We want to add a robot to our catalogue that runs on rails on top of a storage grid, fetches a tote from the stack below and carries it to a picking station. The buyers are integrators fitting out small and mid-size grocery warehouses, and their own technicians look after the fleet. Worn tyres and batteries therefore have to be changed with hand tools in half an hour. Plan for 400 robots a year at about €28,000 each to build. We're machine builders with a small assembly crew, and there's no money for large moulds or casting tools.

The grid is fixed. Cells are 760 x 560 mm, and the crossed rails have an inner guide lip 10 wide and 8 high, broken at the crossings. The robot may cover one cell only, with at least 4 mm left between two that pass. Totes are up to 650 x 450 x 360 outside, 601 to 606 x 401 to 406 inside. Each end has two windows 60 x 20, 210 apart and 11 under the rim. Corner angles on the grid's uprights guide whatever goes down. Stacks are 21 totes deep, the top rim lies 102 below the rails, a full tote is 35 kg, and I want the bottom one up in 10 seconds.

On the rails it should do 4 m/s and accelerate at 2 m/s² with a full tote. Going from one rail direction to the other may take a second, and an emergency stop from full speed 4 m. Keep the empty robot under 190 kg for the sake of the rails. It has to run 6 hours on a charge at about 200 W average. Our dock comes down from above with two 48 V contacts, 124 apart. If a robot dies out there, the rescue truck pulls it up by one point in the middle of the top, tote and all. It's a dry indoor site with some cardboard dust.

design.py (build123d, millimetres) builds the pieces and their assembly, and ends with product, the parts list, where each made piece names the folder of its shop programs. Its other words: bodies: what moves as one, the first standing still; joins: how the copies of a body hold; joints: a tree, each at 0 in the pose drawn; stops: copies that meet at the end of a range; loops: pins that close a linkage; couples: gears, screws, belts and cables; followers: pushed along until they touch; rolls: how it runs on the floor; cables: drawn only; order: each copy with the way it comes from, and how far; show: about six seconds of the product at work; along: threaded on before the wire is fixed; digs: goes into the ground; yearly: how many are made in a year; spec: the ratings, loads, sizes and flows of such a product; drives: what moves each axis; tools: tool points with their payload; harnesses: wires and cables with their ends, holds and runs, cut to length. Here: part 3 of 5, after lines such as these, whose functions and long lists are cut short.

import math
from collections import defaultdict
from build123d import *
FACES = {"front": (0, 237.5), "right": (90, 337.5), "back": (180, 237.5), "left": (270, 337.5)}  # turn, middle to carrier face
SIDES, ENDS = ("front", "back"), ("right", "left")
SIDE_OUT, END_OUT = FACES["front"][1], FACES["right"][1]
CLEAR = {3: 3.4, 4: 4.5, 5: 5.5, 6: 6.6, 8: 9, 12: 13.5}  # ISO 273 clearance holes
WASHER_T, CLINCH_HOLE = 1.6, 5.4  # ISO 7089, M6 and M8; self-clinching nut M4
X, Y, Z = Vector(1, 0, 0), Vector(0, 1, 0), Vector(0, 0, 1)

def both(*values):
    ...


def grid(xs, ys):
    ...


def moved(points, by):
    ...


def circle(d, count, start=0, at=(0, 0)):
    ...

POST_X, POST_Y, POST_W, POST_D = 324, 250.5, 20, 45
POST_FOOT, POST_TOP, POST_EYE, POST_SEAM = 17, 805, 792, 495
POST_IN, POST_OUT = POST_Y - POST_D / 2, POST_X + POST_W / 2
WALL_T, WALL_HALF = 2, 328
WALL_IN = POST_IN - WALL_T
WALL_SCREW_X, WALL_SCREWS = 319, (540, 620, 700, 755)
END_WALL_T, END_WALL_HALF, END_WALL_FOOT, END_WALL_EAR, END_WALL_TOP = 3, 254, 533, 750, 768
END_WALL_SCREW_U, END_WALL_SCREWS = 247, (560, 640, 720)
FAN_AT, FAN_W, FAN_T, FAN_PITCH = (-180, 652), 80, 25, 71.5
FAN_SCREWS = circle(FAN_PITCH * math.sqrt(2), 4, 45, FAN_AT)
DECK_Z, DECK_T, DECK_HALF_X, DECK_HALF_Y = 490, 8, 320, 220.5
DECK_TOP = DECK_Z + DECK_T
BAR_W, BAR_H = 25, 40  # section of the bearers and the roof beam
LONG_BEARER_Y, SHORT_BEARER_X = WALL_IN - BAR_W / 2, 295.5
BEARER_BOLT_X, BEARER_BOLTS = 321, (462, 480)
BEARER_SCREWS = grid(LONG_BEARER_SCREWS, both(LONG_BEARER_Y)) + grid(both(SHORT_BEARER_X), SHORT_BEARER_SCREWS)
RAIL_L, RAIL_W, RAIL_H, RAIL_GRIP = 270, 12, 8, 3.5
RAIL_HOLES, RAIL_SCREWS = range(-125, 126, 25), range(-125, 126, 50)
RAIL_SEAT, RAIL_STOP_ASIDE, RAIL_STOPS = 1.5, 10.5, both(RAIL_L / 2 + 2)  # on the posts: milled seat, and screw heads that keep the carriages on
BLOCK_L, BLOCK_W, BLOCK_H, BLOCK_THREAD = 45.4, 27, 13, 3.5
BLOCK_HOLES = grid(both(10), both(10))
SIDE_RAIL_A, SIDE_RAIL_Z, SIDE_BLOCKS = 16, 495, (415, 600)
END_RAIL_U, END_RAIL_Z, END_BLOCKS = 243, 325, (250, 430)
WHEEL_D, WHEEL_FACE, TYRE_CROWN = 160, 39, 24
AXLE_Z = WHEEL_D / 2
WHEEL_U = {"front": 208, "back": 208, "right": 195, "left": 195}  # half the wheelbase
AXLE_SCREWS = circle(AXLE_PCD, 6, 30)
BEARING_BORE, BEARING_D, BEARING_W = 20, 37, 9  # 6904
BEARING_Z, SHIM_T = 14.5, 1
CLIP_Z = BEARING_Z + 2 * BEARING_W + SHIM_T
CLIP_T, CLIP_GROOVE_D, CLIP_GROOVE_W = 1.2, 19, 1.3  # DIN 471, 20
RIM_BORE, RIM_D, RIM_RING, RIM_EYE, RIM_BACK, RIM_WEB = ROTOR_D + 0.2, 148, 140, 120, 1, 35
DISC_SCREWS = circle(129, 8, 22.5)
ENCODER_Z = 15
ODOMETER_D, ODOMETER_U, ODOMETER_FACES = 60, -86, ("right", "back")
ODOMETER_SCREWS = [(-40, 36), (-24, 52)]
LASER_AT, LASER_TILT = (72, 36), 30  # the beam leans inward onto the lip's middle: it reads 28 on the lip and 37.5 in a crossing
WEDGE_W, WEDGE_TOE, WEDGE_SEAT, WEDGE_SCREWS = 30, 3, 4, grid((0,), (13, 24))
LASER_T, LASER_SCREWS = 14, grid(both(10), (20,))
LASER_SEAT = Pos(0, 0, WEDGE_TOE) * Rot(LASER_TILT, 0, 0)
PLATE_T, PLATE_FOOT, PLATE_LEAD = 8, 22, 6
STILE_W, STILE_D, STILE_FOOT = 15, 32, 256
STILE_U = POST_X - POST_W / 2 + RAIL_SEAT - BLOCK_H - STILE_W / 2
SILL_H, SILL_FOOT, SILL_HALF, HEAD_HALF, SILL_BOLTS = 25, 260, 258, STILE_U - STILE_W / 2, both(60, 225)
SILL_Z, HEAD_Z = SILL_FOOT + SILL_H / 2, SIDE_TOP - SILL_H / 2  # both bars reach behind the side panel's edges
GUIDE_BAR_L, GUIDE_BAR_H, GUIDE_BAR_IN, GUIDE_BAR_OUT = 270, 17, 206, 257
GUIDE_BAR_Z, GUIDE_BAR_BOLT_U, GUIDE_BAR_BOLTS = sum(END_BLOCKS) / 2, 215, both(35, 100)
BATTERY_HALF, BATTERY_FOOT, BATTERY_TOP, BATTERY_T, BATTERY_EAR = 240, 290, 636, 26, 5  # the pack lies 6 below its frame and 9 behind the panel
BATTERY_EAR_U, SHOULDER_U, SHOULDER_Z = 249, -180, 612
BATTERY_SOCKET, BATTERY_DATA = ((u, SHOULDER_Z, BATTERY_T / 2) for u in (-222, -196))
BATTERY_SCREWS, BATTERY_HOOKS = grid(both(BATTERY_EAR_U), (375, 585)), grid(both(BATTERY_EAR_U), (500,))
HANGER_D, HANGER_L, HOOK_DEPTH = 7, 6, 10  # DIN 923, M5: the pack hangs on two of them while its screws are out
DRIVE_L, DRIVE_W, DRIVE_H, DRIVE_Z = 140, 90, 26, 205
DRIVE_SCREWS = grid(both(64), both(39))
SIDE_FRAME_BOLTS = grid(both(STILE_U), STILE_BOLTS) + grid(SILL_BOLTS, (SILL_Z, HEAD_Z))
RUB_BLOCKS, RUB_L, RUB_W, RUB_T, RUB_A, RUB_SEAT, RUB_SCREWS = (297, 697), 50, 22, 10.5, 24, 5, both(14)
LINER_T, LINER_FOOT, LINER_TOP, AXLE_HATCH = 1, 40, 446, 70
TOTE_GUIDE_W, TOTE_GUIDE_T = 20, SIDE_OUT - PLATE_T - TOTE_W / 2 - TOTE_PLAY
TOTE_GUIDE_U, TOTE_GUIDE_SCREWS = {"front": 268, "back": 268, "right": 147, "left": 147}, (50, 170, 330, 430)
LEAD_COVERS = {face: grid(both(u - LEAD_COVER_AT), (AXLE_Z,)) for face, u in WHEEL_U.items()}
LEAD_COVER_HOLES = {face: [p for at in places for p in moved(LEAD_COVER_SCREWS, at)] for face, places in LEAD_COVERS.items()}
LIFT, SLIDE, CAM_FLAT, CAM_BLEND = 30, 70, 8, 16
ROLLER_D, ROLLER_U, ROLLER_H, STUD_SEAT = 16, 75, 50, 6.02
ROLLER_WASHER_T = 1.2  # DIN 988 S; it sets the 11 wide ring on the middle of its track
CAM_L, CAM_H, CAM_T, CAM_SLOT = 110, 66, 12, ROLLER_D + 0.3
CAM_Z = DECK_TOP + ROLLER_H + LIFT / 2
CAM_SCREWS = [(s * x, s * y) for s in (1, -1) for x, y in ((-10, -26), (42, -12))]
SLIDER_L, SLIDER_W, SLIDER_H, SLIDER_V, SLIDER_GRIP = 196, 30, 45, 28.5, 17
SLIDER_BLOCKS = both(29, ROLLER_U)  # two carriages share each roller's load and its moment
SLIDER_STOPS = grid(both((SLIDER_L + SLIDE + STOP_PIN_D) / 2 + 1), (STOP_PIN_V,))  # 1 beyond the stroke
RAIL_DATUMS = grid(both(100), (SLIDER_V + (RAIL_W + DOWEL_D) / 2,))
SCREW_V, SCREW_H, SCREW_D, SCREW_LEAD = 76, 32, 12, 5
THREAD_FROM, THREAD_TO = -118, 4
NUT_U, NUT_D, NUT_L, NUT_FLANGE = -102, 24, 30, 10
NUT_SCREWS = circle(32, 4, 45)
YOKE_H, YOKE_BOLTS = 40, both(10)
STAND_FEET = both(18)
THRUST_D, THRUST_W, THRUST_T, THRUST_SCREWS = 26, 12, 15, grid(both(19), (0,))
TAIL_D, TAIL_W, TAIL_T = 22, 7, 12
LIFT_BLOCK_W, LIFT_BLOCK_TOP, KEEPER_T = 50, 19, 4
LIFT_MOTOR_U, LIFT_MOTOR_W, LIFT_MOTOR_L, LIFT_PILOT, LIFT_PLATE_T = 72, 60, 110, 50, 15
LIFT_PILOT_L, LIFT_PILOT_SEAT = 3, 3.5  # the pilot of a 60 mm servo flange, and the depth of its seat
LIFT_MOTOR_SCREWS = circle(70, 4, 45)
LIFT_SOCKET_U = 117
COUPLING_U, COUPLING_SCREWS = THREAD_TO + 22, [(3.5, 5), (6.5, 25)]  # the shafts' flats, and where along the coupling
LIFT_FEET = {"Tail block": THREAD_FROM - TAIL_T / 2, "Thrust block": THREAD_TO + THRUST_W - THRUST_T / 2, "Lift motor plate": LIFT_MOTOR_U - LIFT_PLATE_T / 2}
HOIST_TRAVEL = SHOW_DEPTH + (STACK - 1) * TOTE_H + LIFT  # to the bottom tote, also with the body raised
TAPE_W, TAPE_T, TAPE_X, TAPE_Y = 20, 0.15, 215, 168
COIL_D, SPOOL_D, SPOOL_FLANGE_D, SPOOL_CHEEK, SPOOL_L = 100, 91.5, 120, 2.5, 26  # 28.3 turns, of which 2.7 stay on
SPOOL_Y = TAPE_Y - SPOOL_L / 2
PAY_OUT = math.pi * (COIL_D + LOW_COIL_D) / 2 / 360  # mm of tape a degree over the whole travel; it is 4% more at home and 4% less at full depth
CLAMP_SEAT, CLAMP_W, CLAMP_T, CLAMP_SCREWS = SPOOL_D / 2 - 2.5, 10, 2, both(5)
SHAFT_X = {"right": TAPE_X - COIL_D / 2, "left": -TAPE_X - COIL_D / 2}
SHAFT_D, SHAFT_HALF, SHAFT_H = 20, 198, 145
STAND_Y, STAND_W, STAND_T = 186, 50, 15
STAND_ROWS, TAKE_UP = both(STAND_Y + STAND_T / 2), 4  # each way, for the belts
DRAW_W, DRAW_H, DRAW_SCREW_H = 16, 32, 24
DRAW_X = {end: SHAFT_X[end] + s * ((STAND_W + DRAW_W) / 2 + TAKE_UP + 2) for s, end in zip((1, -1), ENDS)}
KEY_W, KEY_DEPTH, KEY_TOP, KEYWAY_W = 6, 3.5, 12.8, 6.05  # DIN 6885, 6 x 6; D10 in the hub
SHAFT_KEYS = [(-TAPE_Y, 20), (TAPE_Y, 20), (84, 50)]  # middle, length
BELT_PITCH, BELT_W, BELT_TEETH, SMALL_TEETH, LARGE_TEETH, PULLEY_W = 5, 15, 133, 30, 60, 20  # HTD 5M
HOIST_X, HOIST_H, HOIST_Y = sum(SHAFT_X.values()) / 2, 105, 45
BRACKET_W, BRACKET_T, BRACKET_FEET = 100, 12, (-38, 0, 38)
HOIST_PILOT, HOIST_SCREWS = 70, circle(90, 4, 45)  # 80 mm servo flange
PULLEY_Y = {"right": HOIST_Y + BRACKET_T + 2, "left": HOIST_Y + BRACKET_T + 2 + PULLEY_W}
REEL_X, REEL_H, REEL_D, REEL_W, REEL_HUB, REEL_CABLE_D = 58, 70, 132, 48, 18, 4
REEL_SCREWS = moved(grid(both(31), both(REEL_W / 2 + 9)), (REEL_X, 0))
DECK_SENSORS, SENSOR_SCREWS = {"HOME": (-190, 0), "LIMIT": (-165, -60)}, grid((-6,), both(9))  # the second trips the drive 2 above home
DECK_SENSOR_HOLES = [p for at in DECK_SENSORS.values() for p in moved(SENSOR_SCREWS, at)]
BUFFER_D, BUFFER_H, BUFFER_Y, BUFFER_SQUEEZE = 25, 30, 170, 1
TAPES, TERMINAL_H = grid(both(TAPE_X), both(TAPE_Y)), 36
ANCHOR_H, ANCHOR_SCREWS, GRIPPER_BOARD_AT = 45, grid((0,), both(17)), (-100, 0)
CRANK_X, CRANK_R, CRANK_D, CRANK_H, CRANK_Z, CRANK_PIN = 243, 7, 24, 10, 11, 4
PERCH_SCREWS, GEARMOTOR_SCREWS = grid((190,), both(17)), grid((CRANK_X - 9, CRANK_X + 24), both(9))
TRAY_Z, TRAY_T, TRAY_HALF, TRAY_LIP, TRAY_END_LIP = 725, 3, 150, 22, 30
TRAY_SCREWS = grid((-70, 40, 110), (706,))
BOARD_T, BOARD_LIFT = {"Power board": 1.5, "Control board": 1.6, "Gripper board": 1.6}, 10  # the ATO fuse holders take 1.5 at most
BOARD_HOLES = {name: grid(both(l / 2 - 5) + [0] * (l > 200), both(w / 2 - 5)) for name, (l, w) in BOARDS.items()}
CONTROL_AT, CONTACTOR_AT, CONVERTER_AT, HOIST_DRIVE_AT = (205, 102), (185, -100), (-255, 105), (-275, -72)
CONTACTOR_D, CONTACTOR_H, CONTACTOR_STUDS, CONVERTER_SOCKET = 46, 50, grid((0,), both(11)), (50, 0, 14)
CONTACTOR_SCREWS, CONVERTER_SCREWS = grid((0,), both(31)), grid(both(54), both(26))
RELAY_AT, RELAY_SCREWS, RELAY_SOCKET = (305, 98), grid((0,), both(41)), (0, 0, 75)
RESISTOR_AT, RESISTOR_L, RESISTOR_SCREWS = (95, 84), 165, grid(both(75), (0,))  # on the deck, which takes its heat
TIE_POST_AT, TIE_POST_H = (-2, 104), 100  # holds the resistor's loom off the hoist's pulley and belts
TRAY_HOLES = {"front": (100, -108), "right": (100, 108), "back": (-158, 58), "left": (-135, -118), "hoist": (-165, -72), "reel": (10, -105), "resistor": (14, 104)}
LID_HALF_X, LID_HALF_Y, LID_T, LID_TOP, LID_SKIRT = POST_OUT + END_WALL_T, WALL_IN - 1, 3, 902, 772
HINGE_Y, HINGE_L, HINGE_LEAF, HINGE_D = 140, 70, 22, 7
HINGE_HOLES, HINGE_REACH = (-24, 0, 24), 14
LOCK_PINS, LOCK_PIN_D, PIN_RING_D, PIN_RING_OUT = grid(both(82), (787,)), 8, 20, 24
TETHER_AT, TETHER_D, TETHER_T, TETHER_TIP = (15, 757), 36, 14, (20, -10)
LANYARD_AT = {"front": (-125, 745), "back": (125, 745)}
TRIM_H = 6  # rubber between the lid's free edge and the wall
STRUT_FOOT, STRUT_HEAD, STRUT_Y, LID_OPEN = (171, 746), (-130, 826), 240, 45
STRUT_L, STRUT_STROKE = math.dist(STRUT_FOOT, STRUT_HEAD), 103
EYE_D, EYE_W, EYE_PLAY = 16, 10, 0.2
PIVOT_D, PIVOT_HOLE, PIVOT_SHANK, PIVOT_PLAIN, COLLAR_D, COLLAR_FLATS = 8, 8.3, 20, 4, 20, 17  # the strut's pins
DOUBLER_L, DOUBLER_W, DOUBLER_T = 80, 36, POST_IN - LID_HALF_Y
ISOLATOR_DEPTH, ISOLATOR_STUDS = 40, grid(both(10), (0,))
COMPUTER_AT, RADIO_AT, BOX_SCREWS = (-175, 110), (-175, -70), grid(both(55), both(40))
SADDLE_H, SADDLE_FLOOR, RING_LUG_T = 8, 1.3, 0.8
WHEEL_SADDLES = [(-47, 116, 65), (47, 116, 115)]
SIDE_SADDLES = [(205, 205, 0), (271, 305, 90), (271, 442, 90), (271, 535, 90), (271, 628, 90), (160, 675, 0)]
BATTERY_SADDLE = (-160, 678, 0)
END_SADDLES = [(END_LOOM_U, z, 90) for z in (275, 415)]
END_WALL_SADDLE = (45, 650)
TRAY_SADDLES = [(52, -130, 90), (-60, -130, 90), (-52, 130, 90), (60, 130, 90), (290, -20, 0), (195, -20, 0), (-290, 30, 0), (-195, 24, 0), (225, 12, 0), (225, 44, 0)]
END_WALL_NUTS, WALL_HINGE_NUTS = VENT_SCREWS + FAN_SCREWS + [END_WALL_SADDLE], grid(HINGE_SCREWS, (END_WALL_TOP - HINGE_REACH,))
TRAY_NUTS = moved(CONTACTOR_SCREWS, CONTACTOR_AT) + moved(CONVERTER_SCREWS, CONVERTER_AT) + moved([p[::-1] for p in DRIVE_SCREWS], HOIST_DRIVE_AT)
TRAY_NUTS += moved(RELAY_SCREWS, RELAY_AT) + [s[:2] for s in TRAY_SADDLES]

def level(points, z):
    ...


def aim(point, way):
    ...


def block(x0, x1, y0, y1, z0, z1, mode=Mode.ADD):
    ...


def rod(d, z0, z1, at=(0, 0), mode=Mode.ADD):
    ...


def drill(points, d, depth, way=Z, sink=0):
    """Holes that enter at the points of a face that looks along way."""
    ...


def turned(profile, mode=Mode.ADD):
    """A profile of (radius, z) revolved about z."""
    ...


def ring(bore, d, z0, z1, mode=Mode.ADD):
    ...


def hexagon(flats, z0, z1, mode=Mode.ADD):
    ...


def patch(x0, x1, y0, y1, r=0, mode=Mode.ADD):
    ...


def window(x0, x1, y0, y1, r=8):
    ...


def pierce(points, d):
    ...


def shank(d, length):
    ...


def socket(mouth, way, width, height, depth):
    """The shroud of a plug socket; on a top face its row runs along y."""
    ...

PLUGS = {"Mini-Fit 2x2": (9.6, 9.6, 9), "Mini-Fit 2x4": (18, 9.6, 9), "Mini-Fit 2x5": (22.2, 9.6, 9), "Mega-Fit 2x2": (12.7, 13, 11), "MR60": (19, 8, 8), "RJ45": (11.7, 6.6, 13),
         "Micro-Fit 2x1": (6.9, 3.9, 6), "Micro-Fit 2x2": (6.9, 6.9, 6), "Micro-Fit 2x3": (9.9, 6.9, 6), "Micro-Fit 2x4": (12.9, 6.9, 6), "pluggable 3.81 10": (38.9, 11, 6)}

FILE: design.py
def make_battery():
    """One layer of 21700 cells in a flat case with a handle and two hooks. BMS, switch and fuse are in the head; the sockets look up from its shoulder."""
    with BuildPart() as pack:
        with BuildSketch():
            patch(-BATTERY_HALF, BATTERY_HALF, BATTERY_FOOT, SHOULDER_Z, 6)
            patch(SHOULDER_U, BATTERY_HALF, BATTERY_FOOT, BATTERY_TOP, 6)
        extrude(amount=BATTERY_T)
        with BuildSketch():
            with Locations(*BATTERY_SCREWS):
                RectangleRounded(22, 30, 2)
            with Locations(*BATTERY_HOOKS):
                RectangleRounded(22, 2 * HOOK_DEPTH, 2)
            with Locations(*moved(BATTERY_HOOKS, (0, -HOOK_DEPTH / 2))):
                SlotCenterToCenter(HOOK_DEPTH, HANGER_D + 0.4, rotation=90, mode=Mode.SUBTRACT)
        extrude(amount=BATTERY_EAR)
        with BuildSketch(Plane.XY.offset(BATTERY_T - 12)):
            patch(-55, 55, BATTERY_TOP - 10, BATTERY_TOP + 42, 10)
            window(-45, 45, BATTERY_TOP, BATTERY_TOP + 30)
        extrude(amount=10)
        drill(level(BATTERY_SCREWS, BATTERY_EAR), CLEAR[5], BATTERY_EAR)
        with Locations(Plane(BATTERY_SOCKET, X, Y)):  # XT90
            block(-10.7, 10.7, -5.2, 5.2, -10, 0, Mode.SUBTRACT)
            for pin in both(5.5):
                rod(4.5, -10, -1, (pin, 0))
        with Locations(BATTERY_DATA):
            Box(7.3, 12, 7.3, mode=Mode.SUBTRACT)  # Micro-Fit 2x2
    return pack.part


# Wheel lift units: z is the screw's axis
def make_cam_roller():
    """KR16: the ring is 11 wide, and the head stands 12.2 off the mounting face."""
    with BuildPart() as roller:
        turned([*shank(6, 16), (3, 0), (6, 0), (6, 0.6), (ROLLER_D / 2, 0.6), (ROLLER_D / 2, 11.3), (ROLLER_D / 2 - 0.3, 11.6), (6, 11.6), (6, 12.2), (0, 12.2)])
        hexagon(4, 9, 13, Mode.SUBTRACT)
    return roller.part


def make_ball_screw():
    with BuildPart() as screw:
        rod(SCREW_D, THREAD_FROM, THREAD_TO)
        rod(10, THREAD_TO, THREAD_TO + 21)
        rod(8, THREAD_FROM - TAIL_W - 1, COUPLING_U + 12)
        block(COUPLING_SCREWS[0][0], 4, -4, 4, COUPLING_U + 1, COUPLING_U + 12, Mode.SUBTRACT)
    return screw.part


def make_ball_nut():
    with BuildPart() as part:
        rod(40, -NUT_FLANGE, 0)
        block(-20, 20, -15, 15, -NUT_FLANGE, 0, Mode.INTERSECT)
        rod(NUT_D, 0, NUT_L)
        drill([(0, 0, NUT_L)], SCREW_D + 0.4, NUT_L + NUT_FLANGE)
        drill(level(NUT_SCREWS, 0), CLEAR[4], NUT_FLANGE)
    return part.part


def make_coupling():
    with BuildPart() as part:
        turned([(4, 0), (15, 0), (15, 10), (13, 10), (13, 19), (15, 19), (15, 30), (7, 30), (7, 14), (4, 14)])
        drill([(15, 0, z) for _, z in COUPLING_SCREWS], 4, 15, X)
    return part.part


def make_lift_motor():
    half = LIFT_MOTOR_W / 2
    with BuildPart() as motor:
        with BuildSketch():
            RectangleRounded(LIFT_MOTOR_W, LIFT_MOTOR_W, 3)
        extrude(amount=LIFT_MOTOR_L)
        with BuildSketch(Plane.XY.offset(6)):
            with Locations(*grid(both(half), both(half))):
                RectangleRounded(22, 22, 5)
        extrude(amount=LIFT_MOTOR_L, mode=Mode.SUBTRACT)
        block(-19, 19, half, half + 16, 16, LIFT_MOTOR_L)  # drive electronics
        rod(LIFT_PILOT - 0.04, -LIFT_PILOT_L, 0)
        drill([(0, 0, -LIFT_PILOT_L)], 14.1, LIFT_PILOT_L + 38, -Z)
        drill(level(LIFT_MOTOR_SCREWS, 6), CLEAR[5], 6)
        socket((half + 4, 0, LIFT_SOCKET_U - LIFT_MOTOR_U), X, *PLUGS["Mini-Fit 2x5"])
    return motor.part


def make_lift_motor_shaft():
    with BuildPart() as shaft:
        rod(14, -30, 37.9)
        block(COUPLING_SCREWS[1][0], 7, -7, 7, -30, -10, Mode.SUBTRACT)
    return shaft.part


# Hoist units
def make_hoist_motor():
    with BuildPart() as motor:
        for z0, z1, r in ((-14, 0, 6), (-84, -62, 6), (-170, -84, 14)):
            with BuildSketch(Plane.XY.offset(z0)):
                RectangleRounded(80, 80, r)
            extrude(amount=z1 - z0)
        rod(78, -215, 0)
        rod(HOIST_PILOT - 0.04, 0, 3)
        drill([(0, 0, 3)], 25.1, 40)
        drill(level(HOIST_SCREWS, 0), 6, 14)
        block(36, 50, -16, 16, -165, -105)  # terminal box
    return motor.part


def make_hoist_motor_shaft():
    start = BRACKET_T + 2
    with BuildPart() as shaft:
        rod(25, -36.9, start)
        rod(SHAFT_D, start, start + 2 * PULLEY_W - 0.5)
        block(0, KEY_TOP - 0.3, -KEY_W / 2, KEY_W / 2, start + 2, start + 2 * PULLEY_W - 3)
        drill([(0, 0, start + 2 * PULLEY_W - 0.5)], 6, 18)
    return shaft.part


def pitch_radius(teeth):
    return teeth * BELT_PITCH / (2 * math.pi)


def toothed(teeth):
    """Flanged HTD 5M pulley, still without its bore; a groove lies toward x, where the keyway comes."""
    r = pitch_radius(teeth) - 0.57
    with BuildSketch(Plane.XY.offset(1.5)) as section:
        Circle(r)
        with PolarLocations(r, teeth):
            Polygon((0.3, 1.9), (-2.16, 1.1), (-2.16, -1.1), (0.3, -1.9), align=None, mode=Mode.SUBTRACT)
    extrude(section.sketch, PULLEY_W - 3)
    rod(2 * r + 5, 0, 1.5)
    rod(2 * r + 5, PULLEY_W - 1.5, PULLEY_W)


def keyed_bore(length):
    drill([(0, 0, length)], SHAFT_D + 0.03, length)
    block(0, KEY_TOP, -KEY_W / 2, KEY_W / 2, 0, length, Mode.SUBTRACT)


def make_motor_pulley():
    with BuildPart() as pulley:
        toothed(SMALL_TEETH)
        keyed_bore(PULLEY_W)
    return pulley.part


def make_shaft_pulley():
    with BuildPart() as pulley:
        toothed(LARGE_TEETH)
        rod(42, PULLEY_W, PULLEY_W + 10)
        keyed_bore(PULLEY_W + 10)
        drill(level(circle(62, 6), PULLEY_W), 17, PULLEY_W)
        drill([(21, 0, PULLEY_W + 5)], 5, 10, X)
    return pulley.part


BELT_SPAN = math.hypot(SHAFT_X["right"] - HOIST_X, SHAFT_H - HOIST_H)
BELT_RISE = math.atan2(SHAFT_H - HOIST_H, SHAFT_X["right"] - HOIST_X)
BELT_SPREAD = math.asin((pitch_radius(LARGE_TEETH) - pitch_radius(SMALL_TEETH)) / BELT_SPAN)
BELT_RUN = BELT_SPAN * math.cos(BELT_SPREAD)
BELT_PHASE = (BELT_SPREAD + BELT_RISE) * pitch_radius(SMALL_TEETH)  # a tooth lies over the motor's upright key

def belt_point(s, out):
    """s along the pitch line, clockwise from where it leaves the small pulley."""
    small, large, turn = pitch_radius(SMALL_TEETH), pitch_radius(LARGE_TEETH), math.pi / 2 + BELT_SPREAD
    s %= BELT_TEETH * BELT_PITCH
    if s < BELT_RUN:
        x, r, run = 0, small, s
    elif s < BELT_RUN + 2 * turn * large:
        x, r, run, turn = BELT_SPAN, large, 0, turn - (s - BELT_RUN) / large
    elif s < 2 * BELT_RUN + 2 * turn * large:
        x, r, run, turn = BELT_SPAN, large, s - BELT_RUN - 2 * turn * large, -turn
    else:
        x, r, run, turn = 0, small, 0, -turn - (s - 2 * BELT_RUN - 2 * turn * large) / small
    return x + (r + out) * math.cos(turn) + run * math.sin(turn), (r + out) * math.sin(turn) - run * math.cos(turn)


def make_belt():
    tooth = [(-1.6, -0.57), (-0.9, -2.5), (0.9, -2.5), (1.6, -0.57)]
    (x0, y0), (x1, y1) = belt_point(0, 1.17), belt_point(BELT_RUN, 1.17)
    with BuildPart() as belt:
        with BuildSketch():
            with BuildLine():
                Line((x0, y0), (x1, y1))
                ThreePointArc((x1, y1), (BELT_SPAN + pitch_radius(LARGE_TEETH) + 1.17, 0), (x1, -y1))
                Line((x1, -y1), (x0, -y0))
                ThreePointArc((x0, -y0), (-pitch_radius(SMALL_TEETH) - 1.17, 0), (x0, y0))
            make_face()
        extrude(amount=BELT_W / 2, both=True)
        with BuildSketch():
            Polygon(*[belt_point(BELT_PHASE + k * BELT_PITCH + s, out) for k in range(BELT_TEETH) for s, out in tooth][::-1], align=None)
        extrude(amount=BELT_W, both=True, mode=Mode.SUBTRACT)
    return belt.part


def make_hoist_tape():
    """The coil as one ring, and the punched end that lies under the clamp"""
    reach = math.sqrt((SPOOL_D / 2) ** 2 - CLAMP_SEAT ** 2)
    with BuildPart() as tape:
        ring(SPOOL_D, COIL_D, -TAPE_W / 2, TAPE_W / 2)
        block(-CLAMP_SEAT - TAPE_T, -CLAMP_SEAT, -reach - 1, reach + 1, -TAPE_W / 2, TAPE_W / 2)
        drill([(-CLAMP_SEAT - TAPE_T, 0, z) for z in CLAMP_SCREWS], CLEAR[3], TAPE_T, -X)
    return tape.part


def make_cable_reel():
    """Spring reel with its slip ring inside; the cable leaves downward at the origin."""
    with BuildPart() as reel:
        with BuildSketch(Plane.XZ):
            with Locations((REEL_X, REEL_H)):
                Circle(REEL_D / 2)
            patch(REEL_X - REEL_D / 2, REEL_X + 40, 0, REEL_H)
        extrude(amount=REEL_W / 2, both=True)
        block(REEL_X - 40, REEL_X + 40, -REEL_W / 2 - 16, REEL_W / 2 + 16, 0, 4)
        with Locations(aim((REEL_X, -REEL_W / 2, REEL_H), Y)):
            Cylinder(20, 2 * REEL_HUB)
        drill([(0, 0, 0)], 8, REEL_H, -Z)
        drill(level(REEL_SCREWS, 4), CLEAR[4], 4)
    return reel.part


def make_buffer():
    with BuildPart() as buffer:
        turned([*shank(6, 18), (3, 0), (BUFFER_D / 2, 0), (BUFFER_D / 2, BUFFER_H - 3), (BUFFER_D / 2 - 3, BUFFER_H), (0, BUFFER_H)])
    return buffer.part


# Gripper units
def make_cable_anchor():
    """The reel's cable ends in this moulded grip, from which its cores leave sideways."""
    with BuildPart() as anchor:
        with BuildSketch():
            SlotCenterToCenter(math.dist(*ANCHOR_SCREWS), 14, rotation=90)
        extrude(amount=3)
        turned([(0, 0), (10, 0), (10, 22), (6, 24), (3.5, ANCHOR_H), (0, ANCHOR_H)])
        drill(level(ANCHOR_SCREWS, 3), CLEAR[4], 3)
    return anchor.part


def make_tape_terminal():
    with BuildPart() as stud:
        turned([*shank(6, 14), (3, 14), (0, 14)])
        block(-4, 4, -TAPE_W / 2 - 1, TAPE_W / 2 + 1, 14, TERMINAL_H)
        with Locations(*[aim((0, y, TERMINAL_H - 11), X) for y in CLAMP_SCREWS]):
            Cylinder(3.5, 12)
    return stud.part


def make_latch_motor():
    with BuildPart() as motor:
        with BuildSketch():
            patch(-15, 31, -16, 16, 3)
        extrude(amount=22)
        with Locations(aim((-30.5, 0, 12.6), X)):
            Cylinder(12.2, 31)
        with Locations(aim((-52, 0, 12.6), X)):
            Cylinder(11, 12)  # encoder
        drill([(0, 0, 0)], 6.1, 18, -Z)
        drill(level(moved(GEARMOTOR_SCREWS, (-CRANK_X, 0)), 0), 3, 6, -Z)
    return motor.part


def make_latch_motor_shaft():
    with BuildPart() as shaft:
        rod(6, -15, 17.9)
        block(-3, 3, 2.5, 3, -15, -3, Mode.SUBTRACT)
    return shaft.part


def make_crank_pin():
    with BuildPart() as pin:
        rod(CRANK_PIN, 0, 14)
    return pin.part


# Electrical units
def make_fan():
    with BuildPart() as fan:
        with BuildSketch():
            RectangleRounded(FAN_W, FAN_W, 4)
            pierce([(0, 0)], FAN_W - 4)
            pierce(grid(both(FAN_PITCH / 2), both(FAN_PITCH / 2)), CLEAR[4])
        extrude(amount=FAN_T)
        rod(32, 0, 3)
        block(-39, 39, -2, 2, 0, 3)
        block(-2, 2, -39, 39, 0, 3)
        rod(8, 3, 18)
    return fan.part


def make_fan_rotor():
    with BuildPart() as rotor:
        rod(32, 4, FAN_T - 2)
        with PolarLocations(25, 7):
            with Locations((0, 0, 13.5)):
                Box(21, 1.2, 19, rotation=(42, 0, 0))
        rod(8.1, 4, 18.1, mode=Mode.SUBTRACT)
    return rotor.part


def make_contactor():
    with BuildPart() as part:
        with BuildSketch():
            SlotOverall(76, 20, rotation=90)
        extrude(amount=5)
        rod(CONTACTOR_D, 0, CONTACTOR_H)
        for stud in CONTACTOR_STUDS:
            rod(5, CONTACTOR_H, CONTACTOR_H + 12, stud)
        drill(level(CONTACTOR_SCREWS, 5), CLEAR[4], 5)
    return part.part


def make_safety_relay():
    with BuildPart() as part:
        block(-11.25, 11.25, -35, 35, 0, RELAY_SOCKET[2] - 2)
        block(-7, 7, -46, 46, 0, 3)
        socket(RELAY_SOCKET, Z, *PLUGS["pluggable 3.81 10"])
        drill(level(RELAY_SCREWS, 3), CLEAR[4], 3)
    return part.part


def make_brake_resistor():
    with BuildPart() as part:
        block(-RESISTOR_L / 2, RESISTOR_L / 2, -30, 30, 0, 3)
        block(15 - RESISTOR_L / 2, RESISTOR_L / 2 - 15, -30, 30, 3, 30)
        drill(level(RESISTOR_SCREWS, 3), CLEAR[4], 3)
    return part.part


def make_converter():
    with BuildPart() as part:
        block(-60, 60, -33, 33, 0, 3)
        block(-48, 48, -33, 33, 3, 30)
        with Locations(*[(0, y, 30) for y in range(-24, 25, 8)]):
            Box(96, 4, 12, mode=Mode.SUBTRACT)
        socket(CONVERTER_SOCKET, X, *PLUGS["Mini-Fit 2x2"])
        drill(level(CONVERTER_SCREWS, 3), CLEAR[4], 3)
    return part.part


COMPUTER_FEED, COMPUTER_LAN, RADIO_LAN = (67, 0, -20), (-67, -35, -20), (-67, 35, -20)
RADIO_PORTS = [((0, -58, -20), -Y), ((73, 30, -20), X), ((73, -30, -20), X)]


def roof_box(height):
    """A finned case that hangs under the roof."""
    block(-65, 65, -50, 50, -height, 0)
    with Locations(*[(x, 0, -height) for x in range(-50, 51, 10)]):
        Box(5, 100, 8, mode=Mode.SUBTRACT)
    drill(level(BOX_SCREWS, 0), 4, 11)


def make_computer():
    with BuildPart() as part:
        roof_box(40)
        socket(COMPUTER_FEED, X, *PLUGS["Micro-Fit 2x3"])
        socket(COMPUTER_LAN, -X, *PLUGS["RJ45"])
    return part.part


def make_radio():
    with BuildPart() as part:
        roof_box(36)
        socket(RADIO_LAN, -X, *PLUGS["RJ45"])
        with Locations(*[aim(p, way) for p, way in RADIO_PORTS]):
            Cylinder(3.1, 9, align=(Align.CENTER, Align.CENTER, Align.MAX))
    return part.part


def make_rod_aerial():
    with BuildPart() as part:
        turned([(0, -20), (3.1, -20), (3.1, -12), (5, -12), (5, 0), (7.5, 0), (7.5, 8), (6, 10), (6, 55), (8, 64), (7.5, 158), (5, 163), (0, 163)])
    return part.part


def make_whip_aerial():
    with BuildPart() as part:
        turned([(0, -20), (3.1, -20), (3.1, -12), (5, -12), (5, 0), (12, 0), (12, 4), (7, 6), (7, 34), (4, 48), (3, 208), (2, 212), (0, 212)])
    return part.part


def make_status_lamp():
    with BuildPart() as lamp:
        rod(50, 0, 36)
        fillet(lamp.edges().sort_by(Axis.Z)[-1], 22)
        rod(53, 0, 9)
        rod(22, -14, 0)
        rod(18, -20, 0)
    return lamp.part


def make_stop_button():
    with BuildPart() as part:
        turned([(0, -45), (10, -45), (10, -14), (11, -14), (11, 0), (14.5, 0), (14.5, 8), (13, 9), (14, 22), (18, 23), (18, 28), (15, 30), (0, 30)])
    return part.part


def make_isolator():
    with BuildPart() as part:
        turned([(0, -ISOLATOR_DEPTH), (19, -ISOLATOR_DEPTH), (19, -16), (20, -16), (20, 0), (40, 0), (40, 6), (36, 10), (24, 12), (24, 26), (0, 26)])
        with BuildSketch(Plane.XY.offset(22)):
            SlotOverall(62, 24)
        extrude(amount=24, taper=4)
        for stud in ISOLATOR_STUDS:
            rod(5, -ISOLATOR_DEPTH - 12, -ISOLATOR_DEPTH, stud)
    return part.part


# Lid fittings
def hinge_leaf(side, knuckles):
    """x is the pin's axis; the leaves lie on z = 0."""
    block(-HINGE_L / 2, HINGE_L / 2, side * (HINGE_D / 2 + 0.5), side * HINGE_LEAF, 0, 2)
    for k in knuckles:
        block(k * 14 - 6.9, k * 14 + 6.9, 0, side * HINGE_D, 0.2, 2)
        with Locations(aim((k * 14, 0, HINGE_D / 2), X)):
            Cylinder(HINGE_D / 2 - 0.1, 13.8)
    drill([(x, side * HINGE_REACH, 2) for x in HINGE_HOLES], CLEAR[4], 2)


def make_hinge():
    with BuildPart() as leaf:
        hinge_leaf(-1, (-2, 0, 2))
        with Locations(aim((0, 0, HINGE_D / 2), X)):
            Cylinder(1.5, HINGE_L - 1)
    return leaf.part


def make_hinge_leaf():
    with BuildPart() as leaf:
        hinge_leaf(1, (-1, 1))
        drill([(HINGE_L / 2, 0, HINGE_D / 2)], 3.1, HINGE_L, X)
    return leaf.part


def make_strut_rod():
    with BuildPart() as part:
        rod(EYE_D, -EYE_W / 2, EYE_W / 2)
        block(0, 18, -5, 5, -EYE_W / 2, EYE_W / 2)
        with Locations(aim((12, 0, 0), X)):
            Cylinder(4, 155, align=(Align.CENTER, Align.CENTER, Align.MIN))
        drill([(0, 0, EYE_W / 2)], PIVOT_D + 0.1, EYE_W)
    return part.part


def make_strut_tube():
    with BuildPart() as part:
        rod(EYE_D, -EYE_W / 2, EYE_W / 2, (STRUT_L, 0))
        block(STRUT_L - 18, STRUT_L, -5, 5, -EYE_W / 2, EYE_W / 2)
        with Locations(aim((40, 0, 0), X)):
            Cylinder(9, STRUT_L - 55, align=(Align.CENTER, Align.CENTER, Align.MIN))
        drill([(40, 0, 0)], 8.1, 135, -X)
        drill([(STRUT_L, 0, EYE_W / 2)], PIVOT_D + 0.1, EYE_W)
    return part.part


def make_lock_pin():
    with BuildPart() as pin:
        turned([(0, -14), (3, -14), (LOCK_PIN_D / 2, -12), (LOCK_PIN_D / 2, 0), (6, 0), (6, 3), (4.5, 5), (4.5, PIN_RING_OUT - 4), (6.5, PIN_RING_OUT - 2), (6.5, PIN_RING_OUT + 3), (0, PIN_RING_OUT + 3)])
        with Locations((0, -PIN_RING_D / 2, PIN_RING_OUT)):
            Torus(PIN_RING_D / 2, 0.8)
    return pin.part


def make_tether_reel():
    with BuildPart() as reel:
        with BuildSketch():
            Circle(TETHER_D / 2)
            with Locations(TETHER_TIP):
                Circle(6)
            reach = math.hypot(*TETHER_TIP)
            flank = Vector(TETHER_TIP) / reach
            left, right = (flank.rotate(Axis.Z, turn) for turn in both(math.degrees(math.acos((TETHER_D / 2 - 6) / reach))))
            Polygon(left * TETHER_D / 2, left * 6 + TETHER_TIP, right * 6 + TETHER_TIP, right * TETHER_D / 2, align=None)
        extrude(amount=TETHER_T)
        drill([(0, 0, TETHER_T)], CLEAR[4], TETHER_T)
        drill([(0, 0, TETHER_T)], 10, 3)
    return reel.part


def make_edge_trim():
    with BuildPart() as trim:
        with BuildSketch(Plane.YZ):
            patch(END_WALL_TOP - 8, END_WALL_TOP + TRIM_H, -END_WALL_T - 1.5, 1.5, 1.4)
            patch(END_WALL_TOP - 8, END_WALL_TOP, -END_WALL_T, 0, mode=Mode.SUBTRACT)
        extrude(amount=LID_HALF_Y - 8, both=True)
    return trim.part


# Where every copy goes, in the order of assembly. Screws and studs that go into metal without a lock nut get medium thread locker.
PLACES, BODIES = defaultdict(list), defaultdict(list, {"front carrier": []})
JOINS, JOINTS, STOPS, COUPLES, FOLLOWERS, LOOPS, DRIVES, LANYARDS, ORDER = ([] for _ in range(9))
NAMED = {}  # copies that joints and looms refer to


def xyz(v):
    return [round(c, 3) for c in Vector(v)]


def face_frame(face):
    return Rot(0, 0, FACES[face][0]) * Pos(0, -FACES[face][1], 0) * Rot(90, 0, 0)


def lift_frame(face):
    return Rot(0, 0, FACES[face][0]) * Pos(0, PLATE_T - FACES[face][1], DECK_TOP)


def posed(origin, x, z):
    return Plane(origin=origin, x_dir=x, z_dir=z).location


class Bench:
    """Steps of the assembly, given in a frame of their own."""

    def __init__(self, frame=Location(), body="frame", steps=None):
        self.frame, self.body, self.steps = frame, body, [] if steps is None else steps

    def on(self, place=Location(), body=None):
        return Bench(self.frame * place, body or self.body, self.steps)

    def aside(self, place=Location(), body=None):
        return Bench(self.frame * place, body or self.body)

    def point(self, *p):
        return xyz((self.frame * Pos(*p)).position)

    def way(self, v):
        return xyz((self.frame * Pos(*v)).position - self.frame.position)

    def copy(self, piece, place=Location(), body=None):
        PLACES[piece].append(self.frame * place)
        BODIES[body or self.body].append(name := f"{piece}-{len(PLACES[piece])}")
        return name

    def step(self, copies, way=Z, travel=60, **how):
        self.steps.append({"put": copies, **(how or {"from": self.way(way), "travel": travel})})
        return copies

    def put(self, piece, place=Location(), way=Z, travel=60, **how):
        return self.step([self.copy(piece, place)], way, travel, **how)[0]

    def screws(self, piece, points, way=Z, **how):
        return self.step([self.copy(piece, aim(p, way)) for p in points], way, 45, **how)

    def bearing(self, size, place, inner, outer, way=Z, travel=40):
        return self.step([self.copy(f"Bearing {size} inner ring", place, inner), self.copy(f"Bearing {size} outer ring", place, outer)], way, travel)

    def circlip(self, z, shaft, travel=60):
        JOINS.append([self.put("Shaft circlip", Pos(0, 0, z), travel=travel), shaft, "snap"])

    def clinch(self, sheet, points, way=-Z):
        JOINS.extend([copy, sheet, "press"] for copy in self.screws("Clinch nut M4", points, way))

    def along(self, piece, spots, z=0, way=Z, turn=0):
        """Copies that lie the way a loom runs."""
        return self.step([self.copy(piece, posed((x, y, z), Y.rotate(Axis.Z, run + turn), way)) for x, y, run in spots], way, 20)

    def saddles(self, spots):
        copies = self.along("Tie saddle", spots)
        self.screws("Button screw M4x8", [(x, y, SADDLE_FLOOR) for x, y, _ in spots])
        return copies

    def guide(self, place, blocks, body, screws=RAIL_SCREWS):
        """A profile rail with its carriages, which slide on from the nearer end."""
        unit = self.on(place)
        unit.put("Rail", travel=20)
        unit.screws("Cap screw M3x10", [(x, 0, RAIL_GRIP) for x in screws])
        for x in sorted(blocks, key=abs):
            unit.on(body=body).put("Carriage", Pos(x, 0), math.copysign(1, x) * X, RAIL_L / 2 - abs(x) + 25)

    def pins(self, piece, plate, points, way=Z):
        JOINS.extend([copy, plate, "press"] for copy in self.step([self.copy(piece, Pos(*p)) for p in points], way, 20))

    def fit(self, name, group, way=Z, travel=60):
        ORDER.append({"group": name, "steps": group.steps})
        self.step(["@" + name], way, travel)

    def joint(self, name, kind, on, at=(0, 0, 0), axis=Z, moves=None, **more):
        JOINTS.append({"name": name, "type": kind, "on": on, "moves": moves or name, "at": self.point(*at), "axis": self.way(axis), **more})


def fit_wheel(carrier, name, u):
    fixed = carrier.aside(Pos(u, AXLE_Z) * Rot(0, 0, 180 * (u < 0)))
    wheel, tread = fixed.aside(body=name), fixed.aside(body=name)
    disc = wheel.put("Wheel disc")
    first, between = wheel.bearing(6904, Pos(0, 0, BEARING_Z), carrier.body, name), Pos(0, 0, BEARING_Z + BEARING_W)
    wheel.step([wheel.copy("Housing shim", between), wheel.copy("Bearing shim", between, carrier.body)])
    second = wheel.bearing(6904, Pos(0, 0, CLIP_Z - BEARING_W), carrier.body, name)
    wheel.put("Bore circlip", Pos(0, 0, CLIP_Z))
    rotor, code = wheel.put("Hub motor rotor", way=-Z), wheel.put("Wheel encoder ring", Pos(0, 0, ENCODER_Z), -Z)
    rim, tyre = tread.put("Wheel rim"), tread.put("Tyre", in_place="poured")  # injection moulded onto the rim
    wheel.fit(name + " tread", tread)
    wheel.screws("Flat screw M3x8", level(DISC_SCREWS, WHEEL_FACE))
    axle, shield, stator = fixed.put("Axle"), fixed.put("Motor shield", Pos(0, 0, RIM_BACK)), fixed.put("Hub motor stator")
    fixed.fit(name + " rotor", wheel)
    fixed.circlip(CLIP_Z, axle)
    cap = fixed.on(body=name).put("Hub cap")
    carrier.fit(name, fixed)
    carrier.screws("Flat screw M5x16", level(moved(AXLE_SCREWS, (u, AXLE_Z)), -PLATE_T), -Z)
    JOINS.extend([[tyre, rim, "overmould"], [rotor, disc, "glue"], [code, disc, "glue"], [stator, axle, "glue"], [shield, stator, "glue"], [cap, disc, "press"]])
    JOINS.extend([outer, disc, "press"] for _, outer in (first, second))
    carrier.joint(name, "hinge", carrier.body, (u, AXLE_Z, TYRE_CROWN))
    # It brakes with its motor: under control in a stop, and on shorted windings without power. Parked, the crossed wheel sets lock each other in the rails.
    DRIVES.append({"joint": name, "by": [stator, rotor], "rated": 4.9, "peak": 12, "speed": 2880, "brake": False})
    NAMED[name], NAMED[name + " tyre"] = stator, tyre


def fit_lift(deck, face):
    """Servo, ball screw and slider; its two rollers run in the carrier's cams."""
    lift, slider, spindle = deck.on(lift_frame(face)), f"{face} slider", f"{face} ball screw"
    line = posed((0, SCREW_V, SCREW_H), Y, X)
    rollers, blocks = ([u - SLIDE / 2 for u in places] for places in (both(ROLLER_U), SLIDER_BLOCKS))
    lift.pins("Datum pin", "Deck-1", level(RAIL_DATUMS, -DECK_T))
    lift.guide(Pos(0, SLIDER_V), blocks, slider, RAIL_HOLES)
    unit = lift.aside(line)
    turning, sliding = unit.on(Rot(0, 0, 90), spindle), unit.on(Pos(0, 0, NUT_U), slider)
    screw, ball_nut = unit.step([turning.copy("Ball screw"), sliding.copy("Ball nut")])
    sliding.put("Nut yoke", travel=130)
    sliding.screws("Cap screw M4x20", level(NUT_SCREWS, -NUT_FLANGE), -Z)
    unit.put("Thrust block", Pos(0, 0, THREAD_TO + THRUST_W - THRUST_T))
    unit.bearing(3000, Pos(0, 0, THREAD_TO), spindle, "frame")
    turning.put("Bearing lock nut", Pos(0, 0, THREAD_TO + THRUST_W))
    unit.put("Bearing keeper", Pos(0, 0, THREAD_TO + THRUST_W))
    unit.screws("Button screw M4x12", level(THRUST_SCREWS, THREAD_TO + THRUST_W + KEEPER_T))
    tail, _ = unit.bearing(608, Pos(0, 0, THREAD_FROM - TAIL_W), spindle, "frame", -Z)
    unit.put("Tail block", Pos(0, 0, THREAD_FROM - TAIL_T), -Z)
    turning.put("Coupling", Pos(0, 0, COUPLING_U))
    lift.fit(spindle, unit)
    axis = lift.on(line * Pos(0, 0, LIFT_MOTOR_U))
    drive = axis.aside()
    drive.put("Lift motor plate", Pos(0, 0, -LIFT_PLATE_T))
    motor = drive.step([drive.copy("Lift motor"), drive.copy("Lift motor shaft", Rot(0, 0, 90), spindle)])
    drive.screws("Cap screw M5x16", level(LIFT_MOTOR_SCREWS, 6))
    axis.fit(f"{face} lift motor", drive, travel=25)
    lift.pins("Dowel", "Deck-1", level(grid(LIFT_FEET.values(), (SCREW_V,)), -DECK_T), -Z)
    lift.screws("Cap screw M5x16", level(moved(grid(LIFT_FEET.values(), STAND_FEET), (0, SCREW_V)), -DECK_T), -Z)
    lift.on(body=spindle).screws("Set screw M4x8", [(COUPLING_U + u, SCREW_V, SCREW_H + flat + 8) for flat, u in COUPLING_SCREWS])
    bar = lift.on(Pos(0, SLIDER_V), slider)
    bar.put("Slider", Pos(-SLIDE / 2, 0, BLOCK_H))
    bar.screws("Cap screw M3x20", level([p for u in blocks for p in moved(BLOCK_HOLES, (u, 0))], BLOCK_H + SLIDER_GRIP))
    bar.screws("Cap screw M5x30", [(NUT_U + NUT_L / 2, 10 - SLIDER_W / 2, SCREW_H + dz) for dz in YOKE_BOLTS], -Y)
    bar.screws("Roller washer", [(u, -SLIDER_W / 2, ROLLER_H) for u in rollers], -Y)
    NAMED[face + " rollers"] = bar.screws("Cam roller", [(u, -SLIDER_W / 2 - ROLLER_WASHER_T, ROLLER_H) for u in rollers], -Y)
    lift.pins("Stop pin", "Deck-1", level(SLIDER_STOPS, -DECK_T))
    NAMED[face + " lift motor"] = motor[0]
    JOINS.append([tail, screw, "press"])
    lift.joint(slider, "slide", "frame", (0, SLIDER_V, BLOCK_H), X, range=[0, SLIDE])
    axis.joint(spindle, "hinge", "frame")
    COUPLES.append({"follows": spindle, "drive": slider, "ratio": -360 / SCREW_LEAD, "between": [screw, ball_nut], "unit": True})
    DRIVES.append({"joint": slider, "by": motor, "rated": 720, "peak": 2150, "speed": 250, "brake": True})


def start_carrier(face, plate):
    """A carrier plate with its cams, wheels, drive and rail sensor."""
    carrier = Bench(face_frame(face), f"{face} carrier")
    on, way, moves = (carrier.body, Y, "frame") if face == "front" else ("frame", -Y, carrier.body)
    carrier.joint(f"{face} lift", "slide", on, (0, CAM_Z, 0), way, moves, range=[0, LIFT])
    NAMED[face + " plate"] = carrier.put(plate)
    cams = carrier.step([carrier.copy("Cam track", Pos(u, CAM_Z, -PLATE_T - CAM_T) * Rot(0, 0, turn)) for u, turn in grid(both(ROLLER_U), (0, 180))], -Z)
    carrier.screws("Flat screw M5x16", level([p for u in both(ROLLER_U) for p in moved(CAM_SCREWS, (u, CAM_Z))], 0))
    track, toward = (cams[0], -1) if face == "front" else (cams[1], 1)
    FOLLOWERS.append({"joint": f"{face} lift", "between": [track, NAMED[face + " rollers"][0]][::toward], "toward": toward})
    for k, u in enumerate(both(WHEEL_U[face]), 1):
        fit_wheel(carrier, f"{face} wheel {k}", u)
    NAMED[face + " drive"] = carrier.put("Servo drive", Pos(0, DRIVE_Z))
    carrier.screws("Button screw M4x10", level(moved(DRIVE_SCREWS, (0, DRIVE_Z)), 3))
    NAMED[face + " wheel saddles"] = carrier.saddles(WHEEL_SADDLES)
    if face in ODOMETER_FACES:
        meter = carrier.on(Pos(ODOMETER_U, ODOMETER_D / 2))
        wheel = meter.on(body=f"{face} odometer")
        NAMED[face + " sensor"] = meter.step([meter.copy("Odometer"), wheel.copy("Odometer wheel"), wheel.copy("Odometer tyre", Pos(0, 0, 26.5))])[0]
        carrier.screws("Button screw M4x10", level(ODOMETER_SCREWS, 4))
        wheel.joint(wheel.body, "hinge", carrier.body, (0, 0, 20))
    else:
        wedge, seat = carrier.on(Pos(*LASER_AT)), carrier.on(Pos(*LASER_AT) * LASER_SEAT)
        wedge.put("Sensor wedge")
        wedge.screws("Cap screw M4x10", level(WEDGE_SCREWS, WEDGE_SEAT))
        NAMED[face + " sensor"] = seat.put("Rail sensor")
        seat.screws("Cap screw M4x20", level(LASER_SCREWS, LASER_T))
    return carrier


def hang_carrier(robot, carrier, face, liner):
    """Lines the carrier's back and sets it on the frame."""
    JOINS.append([carrier.put(liner, Pos(0, 0, -PLATE_T - LINER_T), -Z), NAMED[face + " plate"], "glue"])  # transfer tape
    carrier.step([carrier.copy("Tote guide", Pos(u, 0, -PLATE_T) * Rot(0, 180, 0)) for u in both(TOTE_GUIDE_U[face])], -Z)
    carrier.step([carrier.copy("Lead cover", Pos(*at, -PLATE_T) * Rot(0, 180, 0)) for at in LEAD_COVERS[face]], -Z)
    carrier.screws("Flat screw M3x10", level(grid(both(TOTE_GUIDE_U[face]), TOTE_GUIDE_SCREWS) + LEAD_COVER_HOLES[face], -PLATE_T - TOTE_GUIDE_T), -Z)
    robot.fit(carrier.body, carrier, carrier.way(Z), 90)
    return robot.on(face_frame(face), carrier.body)


def fit_post(carrier, face, s):
    """A post with its two rails; the stile is screwed to its carriages on the bench."""
    sy = 1 if face == "back" else -1
    sx, end = -s * sy, ENDS[s * sy > 0]
    post = Bench()
    post.put("Post" if sx == sy else "Post mirrored", Pos(sx * POST_X, sy * POST_Y) * Rot(0, 0, 180 * (sy < 0)))
    for out, y, z, blocks, body in ((sx, END_RAIL_U, END_RAIL_Z, END_BLOCKS, f"{end} carrier"), (-sx, SIDE_OUT + SIDE_RAIL_A, SIDE_RAIL_Z, SIDE_BLOCKS, carrier.body)):
        x = sx * POST_X + out * POST_W / 2
        post.guide(posed((x - out * RAIL_SEAT, sy * y, z), Z, out * X), [height - z for height in blocks], body)
        post.screws("Cap screw M3x10", [(x, sy * (y + RAIL_STOP_ASIDE), z + dz) for dz in RAIL_STOPS], out * X)
    stile, beside, u = carrier.aside(), post.on(carrier.frame, carrier.body), s * (STILE_U + STILE_W / 2)
    stile.put("Stile", Pos(s * STILE_U, 0))
    stile.step([stile.copy("Rubbing block", posed((u, z, RUB_A), Z, s * X)) for z in RUB_BLOCKS], s * X)
    stile.screws("Cap screw M4x12", [(u + s * RUB_SEAT, z + dz, RUB_A) for z in RUB_BLOCKS for dz in RUB_SCREWS], s * X)
    beside.fit(f"{face} {end} stile", stile, -s * X)
    beside.screws("Cap screw M3x18", [(s * HEAD_HALF, z + dz, SIDE_RAIL_A + da) for z in SIDE_BLOCKS for dz, da in BLOCK_HOLES], -s * X)
    carrier.fit(f"{face} {end} post", post)


def fit_side_carrier(robot, face):
    """Carrier and posts go on as one unit: the guides set the posts' distance, and only then are these bolted to the frame."""
    carrier = start_carrier(face, "Side carrier")
    carrier.step([carrier.copy("Sill", Pos(0, SILL_Z)), carrier.copy("Head rail", Pos(0, HEAD_Z))])
    for s in both(1):
        fit_post(carrier, face, s)
    carrier.screws("Flat screw M5x20", level(SIDE_FRAME_BOLTS, -PLATE_T), -Z)
    carrier = hang_carrier(robot, carrier, face, "Side liner")
    wall, bolts = carrier.on(Pos(0, 0, WALL_IN - SIDE_OUT), "frame"), grid(both(BEARER_BOLT_X), BEARER_BOLTS)
    wall.screws("Washer M6", level(bolts, -BAR_W), -Z)
    wall.screws("Cap screw M6x40", level(bolts, -BAR_W - WASHER_T), -Z)
    wall.screws("Button screw M4x10", level(grid(both(WALL_SCREW_X), WALL_SCREWS), 0), -Z, path=[wall.way(-12 * Z), [0, 0, POST_TOP - DECK_Z]])
    *NAMED[face + " saddles"], NAMED[face + " battery saddle"] = carrier.saddles([*SIDE_SADDLES, BATTERY_SADDLE])
    carrier.screws("Hanger screw", level(BATTERY_HOOKS, 0))
    NAMED[face + " battery"] = carrier.put("Battery", path=[[0, 0, HOOK_DEPTH + 6], carrier.way(60 * Z)])
    carrier.screws("Button screw M5x12", level(BATTERY_SCREWS, BATTERY_EAR))


def fit_end_carrier(robot, face):
    carrier = start_carrier(face, "End carrier")
    carrier.step([carrier.copy("Guide bar", Pos(0, GUIDE_BAR_Z) * Rot(0, 0, turn)) for turn in (0, 180)])
    carrier.screws("Cap screw M5x25", level(moved(grid(both(GUIDE_BAR_BOLT_U), GUIDE_BAR_BOLTS), (0, GUIDE_BAR_Z)), GUIDE_BAR_H))
    NAMED[face + " saddles"] = carrier.saddles(END_SADDLES)
    carrier = hang_carrier(robot, carrier, face, "End liner")
    seats = [p for at in grid(both(END_RAIL_U), END_BLOCKS) for p in moved(BLOCK_HOLES, at)]
    carrier.screws("Cap screw M3x12", level(seats, GUIDE_BAR_H))

def fit_hoist(deck):
    """750 W servo, 7:1 gearbox and 2:1 belts: 1.1 m/s and 610 N at the tapes."""
    height = DECK_TOP + HOIST_H
    drive = deck.aside(posed((HOIST_X, HOIST_Y, height), -X, Y))
    output = drive.on(Rot(0, 0, 90), "hoist motor")
    drive.put("Hoist bracket")
    motor = drive.step([drive.copy("Hoist motor"), output.copy("Hoist motor shaft")], -Z, 70)
    drive.screws("Flat screw M6x20", level(HOIST_SCREWS, BRACKET_T))
    small = {end: output.put("Motor pulley", Pos(0, 0, PULLEY_Y[end] - HOIST_Y)) for end in ENDS}
    tip = BRACKET_T + 2 + 2 * PULLEY_W
    output.put("Shaft end washer", Pos(0, 0, tip))
    output.screws("Cap screw M6x16", [(0, 0, tip + 3)])
    deck.fit("hoist drive", drive, travel=150)
    deck.screws("Cap screw M6x20", [(HOIST_X + dx, HOIST_Y + BRACKET_T / 2, DECK_Z) for dx in BRACKET_FEET], -Z)
    output.joint("hoist motor", "hinge", "frame")
    tooth = (BELT_PHASE - BELT_RUN) % BELT_PITCH + 2 * BELT_PITCH
    key = math.pi / 2 + BELT_SPREAD + BELT_RISE - tooth / pitch_radius(LARGE_TEETH)
    for s, end in zip((1, -1), ENDS):
        x, z = SHAFT_X[end], DECK_TOP + SHAFT_H
        winch = deck.aside()
        shaft = winch.on(posed((x, 0, z), (s * math.cos(key), 0, math.sin(key)), Y), f"{end} shaft")
        bar = shaft.put("Hoist shaft")
        shaft.put("Pulley key", Pos(0, 0, SHAFT_KEYS[2][0]), X, 15)
        large = shaft.put("Shaft pulley", Pos(0, 0, PULLEY_Y[end]), travel=150)
        shaft.screws("Set screw M5x8", [(SHAFT_D / 2 - KEY_DEPTH + KEY_W + 8, 0, PULLEY_Y[end] + PULLEY_W + 5)], X)
        for side, half in ((1, shaft), (-1, shaft.on(Rot(180, 0, 0)))):
            half.circlip(SPOOL_Y - CLIP_T, bar)
            half.put("Drum key", Pos(0, 0, TAPE_Y), X, 15)
            reel = half.aside(Pos(0, 0, TAPE_Y))
            spool = NAMED[end + " spool"] = reel.put("Tape spool", Pos(0, 0, -SPOOL_L / 2))
            clamp = reel.on(posed((-CLAMP_SEAT - TAPE_T, 0, 0), Z, -X))
            clamp.put("Tape clamp")
            clamp.screws("Flat screw M3x8", [(x, 0, CLAMP_T) for x in CLAMP_SCREWS])
            JOINS.append([reel.put("Hoist tape", in_place="wound"), spool, "linked"])
            half.fit(spool.lower(), reel)
            half.circlip(SPOOL_Y + SPOOL_L, bar)
            half.circlip(STAND_Y - CLIP_T, bar)
            JOINS.append([half.bearing(6904, Pos(0, 0, STAND_Y), shaft.body, "frame")[0], bar, "press"])
            winch.put("Hoist stand", posed((x, side * (STAND_Y + STAND_T), z), side * X, -side * Y), side * Y)
        deck.step([deck.copy("Draw block", Pos(DRAW_X[end], y, DECK_TOP)) for y in STAND_ROWS])
        deck.screws("Cap screw M6x20", [(DRAW_X[end], y, DECK_Z) for y in STAND_ROWS], -Z)
        deck.fit(f"{end} winch", winch, travel=150)
        feet = moved(grid(STAND_FEET, STAND_ROWS), (x, 0))
        deck.screws("Washer M6", level(feet, DECK_Z), -Z)
        deck.screws("Cap screw M6x20", level(feet, DECK_Z - WASHER_T), -Z)
        deck.screws("Cap screw M5x35", [(DRAW_X[end] + s * DRAW_W / 2, y, DECK_TOP + DRAW_SCREW_H) for y in STAND_ROWS], s * X)
        # The endless belt is slipped over stand and spool before the stands are drawn out and screwed down
        belt = deck.put("Hoist belt", posed((HOIST_X, PULLEY_Y[end] + PULLEY_W / 2, height), (s * math.cos(BELT_RISE), 0, math.sin(BELT_RISE)), -s * Y), in_place="wound")
        if end == "right":
            shaft.joint("winch", "hinge", "frame", moves=shaft.body, range=[0, round(HOIST_TRAVEL / PAY_OUT)])
            COUPLES.append({"follows": "hoist motor", "drive": "winch", "between": [small[end], large], "belt": belt})
        else:
            shaft.joint(shaft.body, "hinge", "frame")
            COUPLES.append({"follows": shaft.body, "drive": "hoist motor", "between": [large, small[end]], "belt": belt})
    NAMED["hoist motor"] = motor[0]
    COUPLES.append({"follows": "hoist", "drive": "winch", "ratio": PAY_OUT, "drum": NAMED["right spool"]})
    DRIVES.append({"joint": "winch", "by": motor, "rated": 30.5, "peak": 75, "speed": 1280, "brake": True})


def fit_strut_pin(seat, sheet, side):
    """The collar bears on z = 0; the doubler lies outside (1) or inside (-1) the sheet."""
    grip = sheet + DOUBLER_T
    seat.put("Strut doubler", Pos(0, 0, -DOUBLER_T if side > 0 else -grip), side * Z)
    NAMED[seat.body + " strut pin"] = seat.put("Strut pin")
    for piece, z in (("Washer M8", -grip), ("Lock nut M8", -grip - WASHER_T)):
        seat.screws(piece, [(0, 0, z)], -Z, path=[seat.way(-PIVOT_SHANK * Z), [0, 0, -100 * side]])


def fit_frame(robot):
    robot.put("Deck", Pos(0, 0, DECK_Z))
    robot.step([robot.copy("Long bearer", Pos(0, y, DECK_Z)) for y in both(LONG_BEARER_Y)], -Z)
    robot.step([robot.copy("Short bearer", Pos(x, 0, DECK_Z) * Rot(0, 0, 90)) for x in both(SHORT_BEARER_X)], -Z)
    robot.screws("Flat screw M5x20", level(BEARER_SCREWS, DECK_TOP))
    robot.screws("Docking buffer", level(grid(both(SHORT_BEARER_X), both(BUFFER_Y)), DECK_Z - BAR_H), -Z)
    for face in FACES:
        fit_lift(robot, face)
    NAMED["deck sensors"] = robot.step([robot.copy("Flat sensor", Pos(*at, DECK_TOP)) for at in DECK_SENSORS.values()])
    robot.screws("Cap screw M3x12", level(DECK_SENSOR_HOLES, DECK_TOP + 7))
    robot.put("Cable reel", Pos(0, 0, DECK_TOP), travel=150)
    robot.screws("Button screw M4x12", level(REEL_SCREWS, DECK_TOP + 4))
    robot.put("Brake resistor", Pos(*RESISTOR_AT, DECK_TOP), travel=150)
    robot.screws("Button screw M4x10", level(moved(RESISTOR_SCREWS, RESISTOR_AT), DECK_TOP + 3))
    fit_hoist(robot)
    NAMED["tie post"] = robot.screws(f"Standoff M4x{TIE_POST_H}", [(*TIE_POST_AT, DECK_TOP)])[0]
    for face, piece in zip(SIDES, ("Side wall", "Strut wall")):
        wall = robot.on(face_frame(face) * Pos(0, 0, WALL_IN - SIDE_OUT))
        sheet = wall.aside()
        sheet.clinch(sheet.put(piece), level([TETHER_AT, LANYARD_AT[face]], 0))
        if face == "back":
            fit_strut_pin(sheet.on(Pos(-STRUT_FOOT[0], STRUT_FOOT[1], WALL_T)), WALL_T, -1)
        wall.fit(f"{face} wall", sheet)


def fit_end_wall(robot, face):
    wall = robot.on(face_frame(face) * Pos(0, 0, POST_OUT + END_WALL_T - END_OUT))
    sheet = wall.aside(Pos(0, 0, -END_WALL_T))
    NAMED[face + " wall"] = sheet.put("End wall")
    sheet.clinch(NAMED[face + " wall"], level(END_WALL_NUTS + WALL_HINGE_NUTS * (face == "right"), 0))
    wall.fit(f"{face} wall", sheet)
    wall.screws("Button screw M5x12", level(grid(both(END_WALL_SCREW_U), END_WALL_SCREWS), 0))
    fan = wall.on(Pos(*FAN_AT))
    NAMED[face + " fan"] = fan.step([fan.copy("Fan"), fan.copy("Fan rotor", body=f"{face} fan")])[0]
    fan.joint(f"{face} fan", "hinge", "frame", (0, 0, 12))
    wall.screws("Button screw M4x30", level(FAN_SCREWS, FAN_T))
    NAMED[face + " wall saddle"] = wall.saddles([(*END_WALL_SADDLE, 0)])[0]


def fit_board(bench, name, at=(0, 0)):
    bench.screws(f"Standoff M3x{BOARD_LIFT}", level(moved(BOARD_HOLES[name], at), 0))
    bench.put(name, Pos(*at, BOARD_LIFT))
    bench.screws("Button screw M3x6", level(moved(BOARD_HOLES[name], at), BOARD_LIFT + BOARD_T[name]))


def fit_electronics(robot):
    tray = robot.on(Pos(0, 0, TRAY_Z))
    sheet = tray.aside()
    plate = sheet.put("Electronics tray")
    sheet.clinch(plate, level(TRAY_NUTS, -TRAY_T))
    for s in both(1):
        sheet.clinch(plate, [(s * (POST_OUT - TRAY_T), s * u, z - TRAY_Z) for u, z in TRAY_SCREWS], -s * X)
    fit_end_wall(robot, "left")
    tray.fit("tray", sheet, travel=130)
    fit_end_wall(robot, "right")
    for face in ENDS:
        robot.on(face_frame(face)).screws("Button screw M4x8", level(TRAY_SCREWS, POST_OUT + END_WALL_T - END_OUT))
    NAMED["grommets"] = dict(zip(TRAY_HOLES, tray.step([tray.copy("Grommet", Pos(*p)) for p in TRAY_HOLES.values()], travel=15)))
    NAMED["tray saddles"] = tray.saddles(TRAY_SADDLES)
    fit_board(tray, "Power board")
    fit_board(tray, "Control board", CONTROL_AT)
    for piece, place, holes, flange in (("Contactor", Pos(*CONTACTOR_AT), CONTACTOR_SCREWS, 5), ("Converter", Pos(*CONVERTER_AT), CONVERTER_SCREWS, 3),
                                        ("Safety relay", Pos(*RELAY_AT), RELAY_SCREWS, 3), ("Hoist drive", HOIST_DRIVE, DRIVE_SCREWS, 3)):
        NAMED[piece] = tray.put(piece, place)
        tray.on(place).screws("Button screw M4x10", level(holes, flange))
    tray.screws("Lock nut M5", level(moved(CONTACTOR_STUDS, CONTACTOR_AT), CONTACTOR_H + RING_LUG_T))
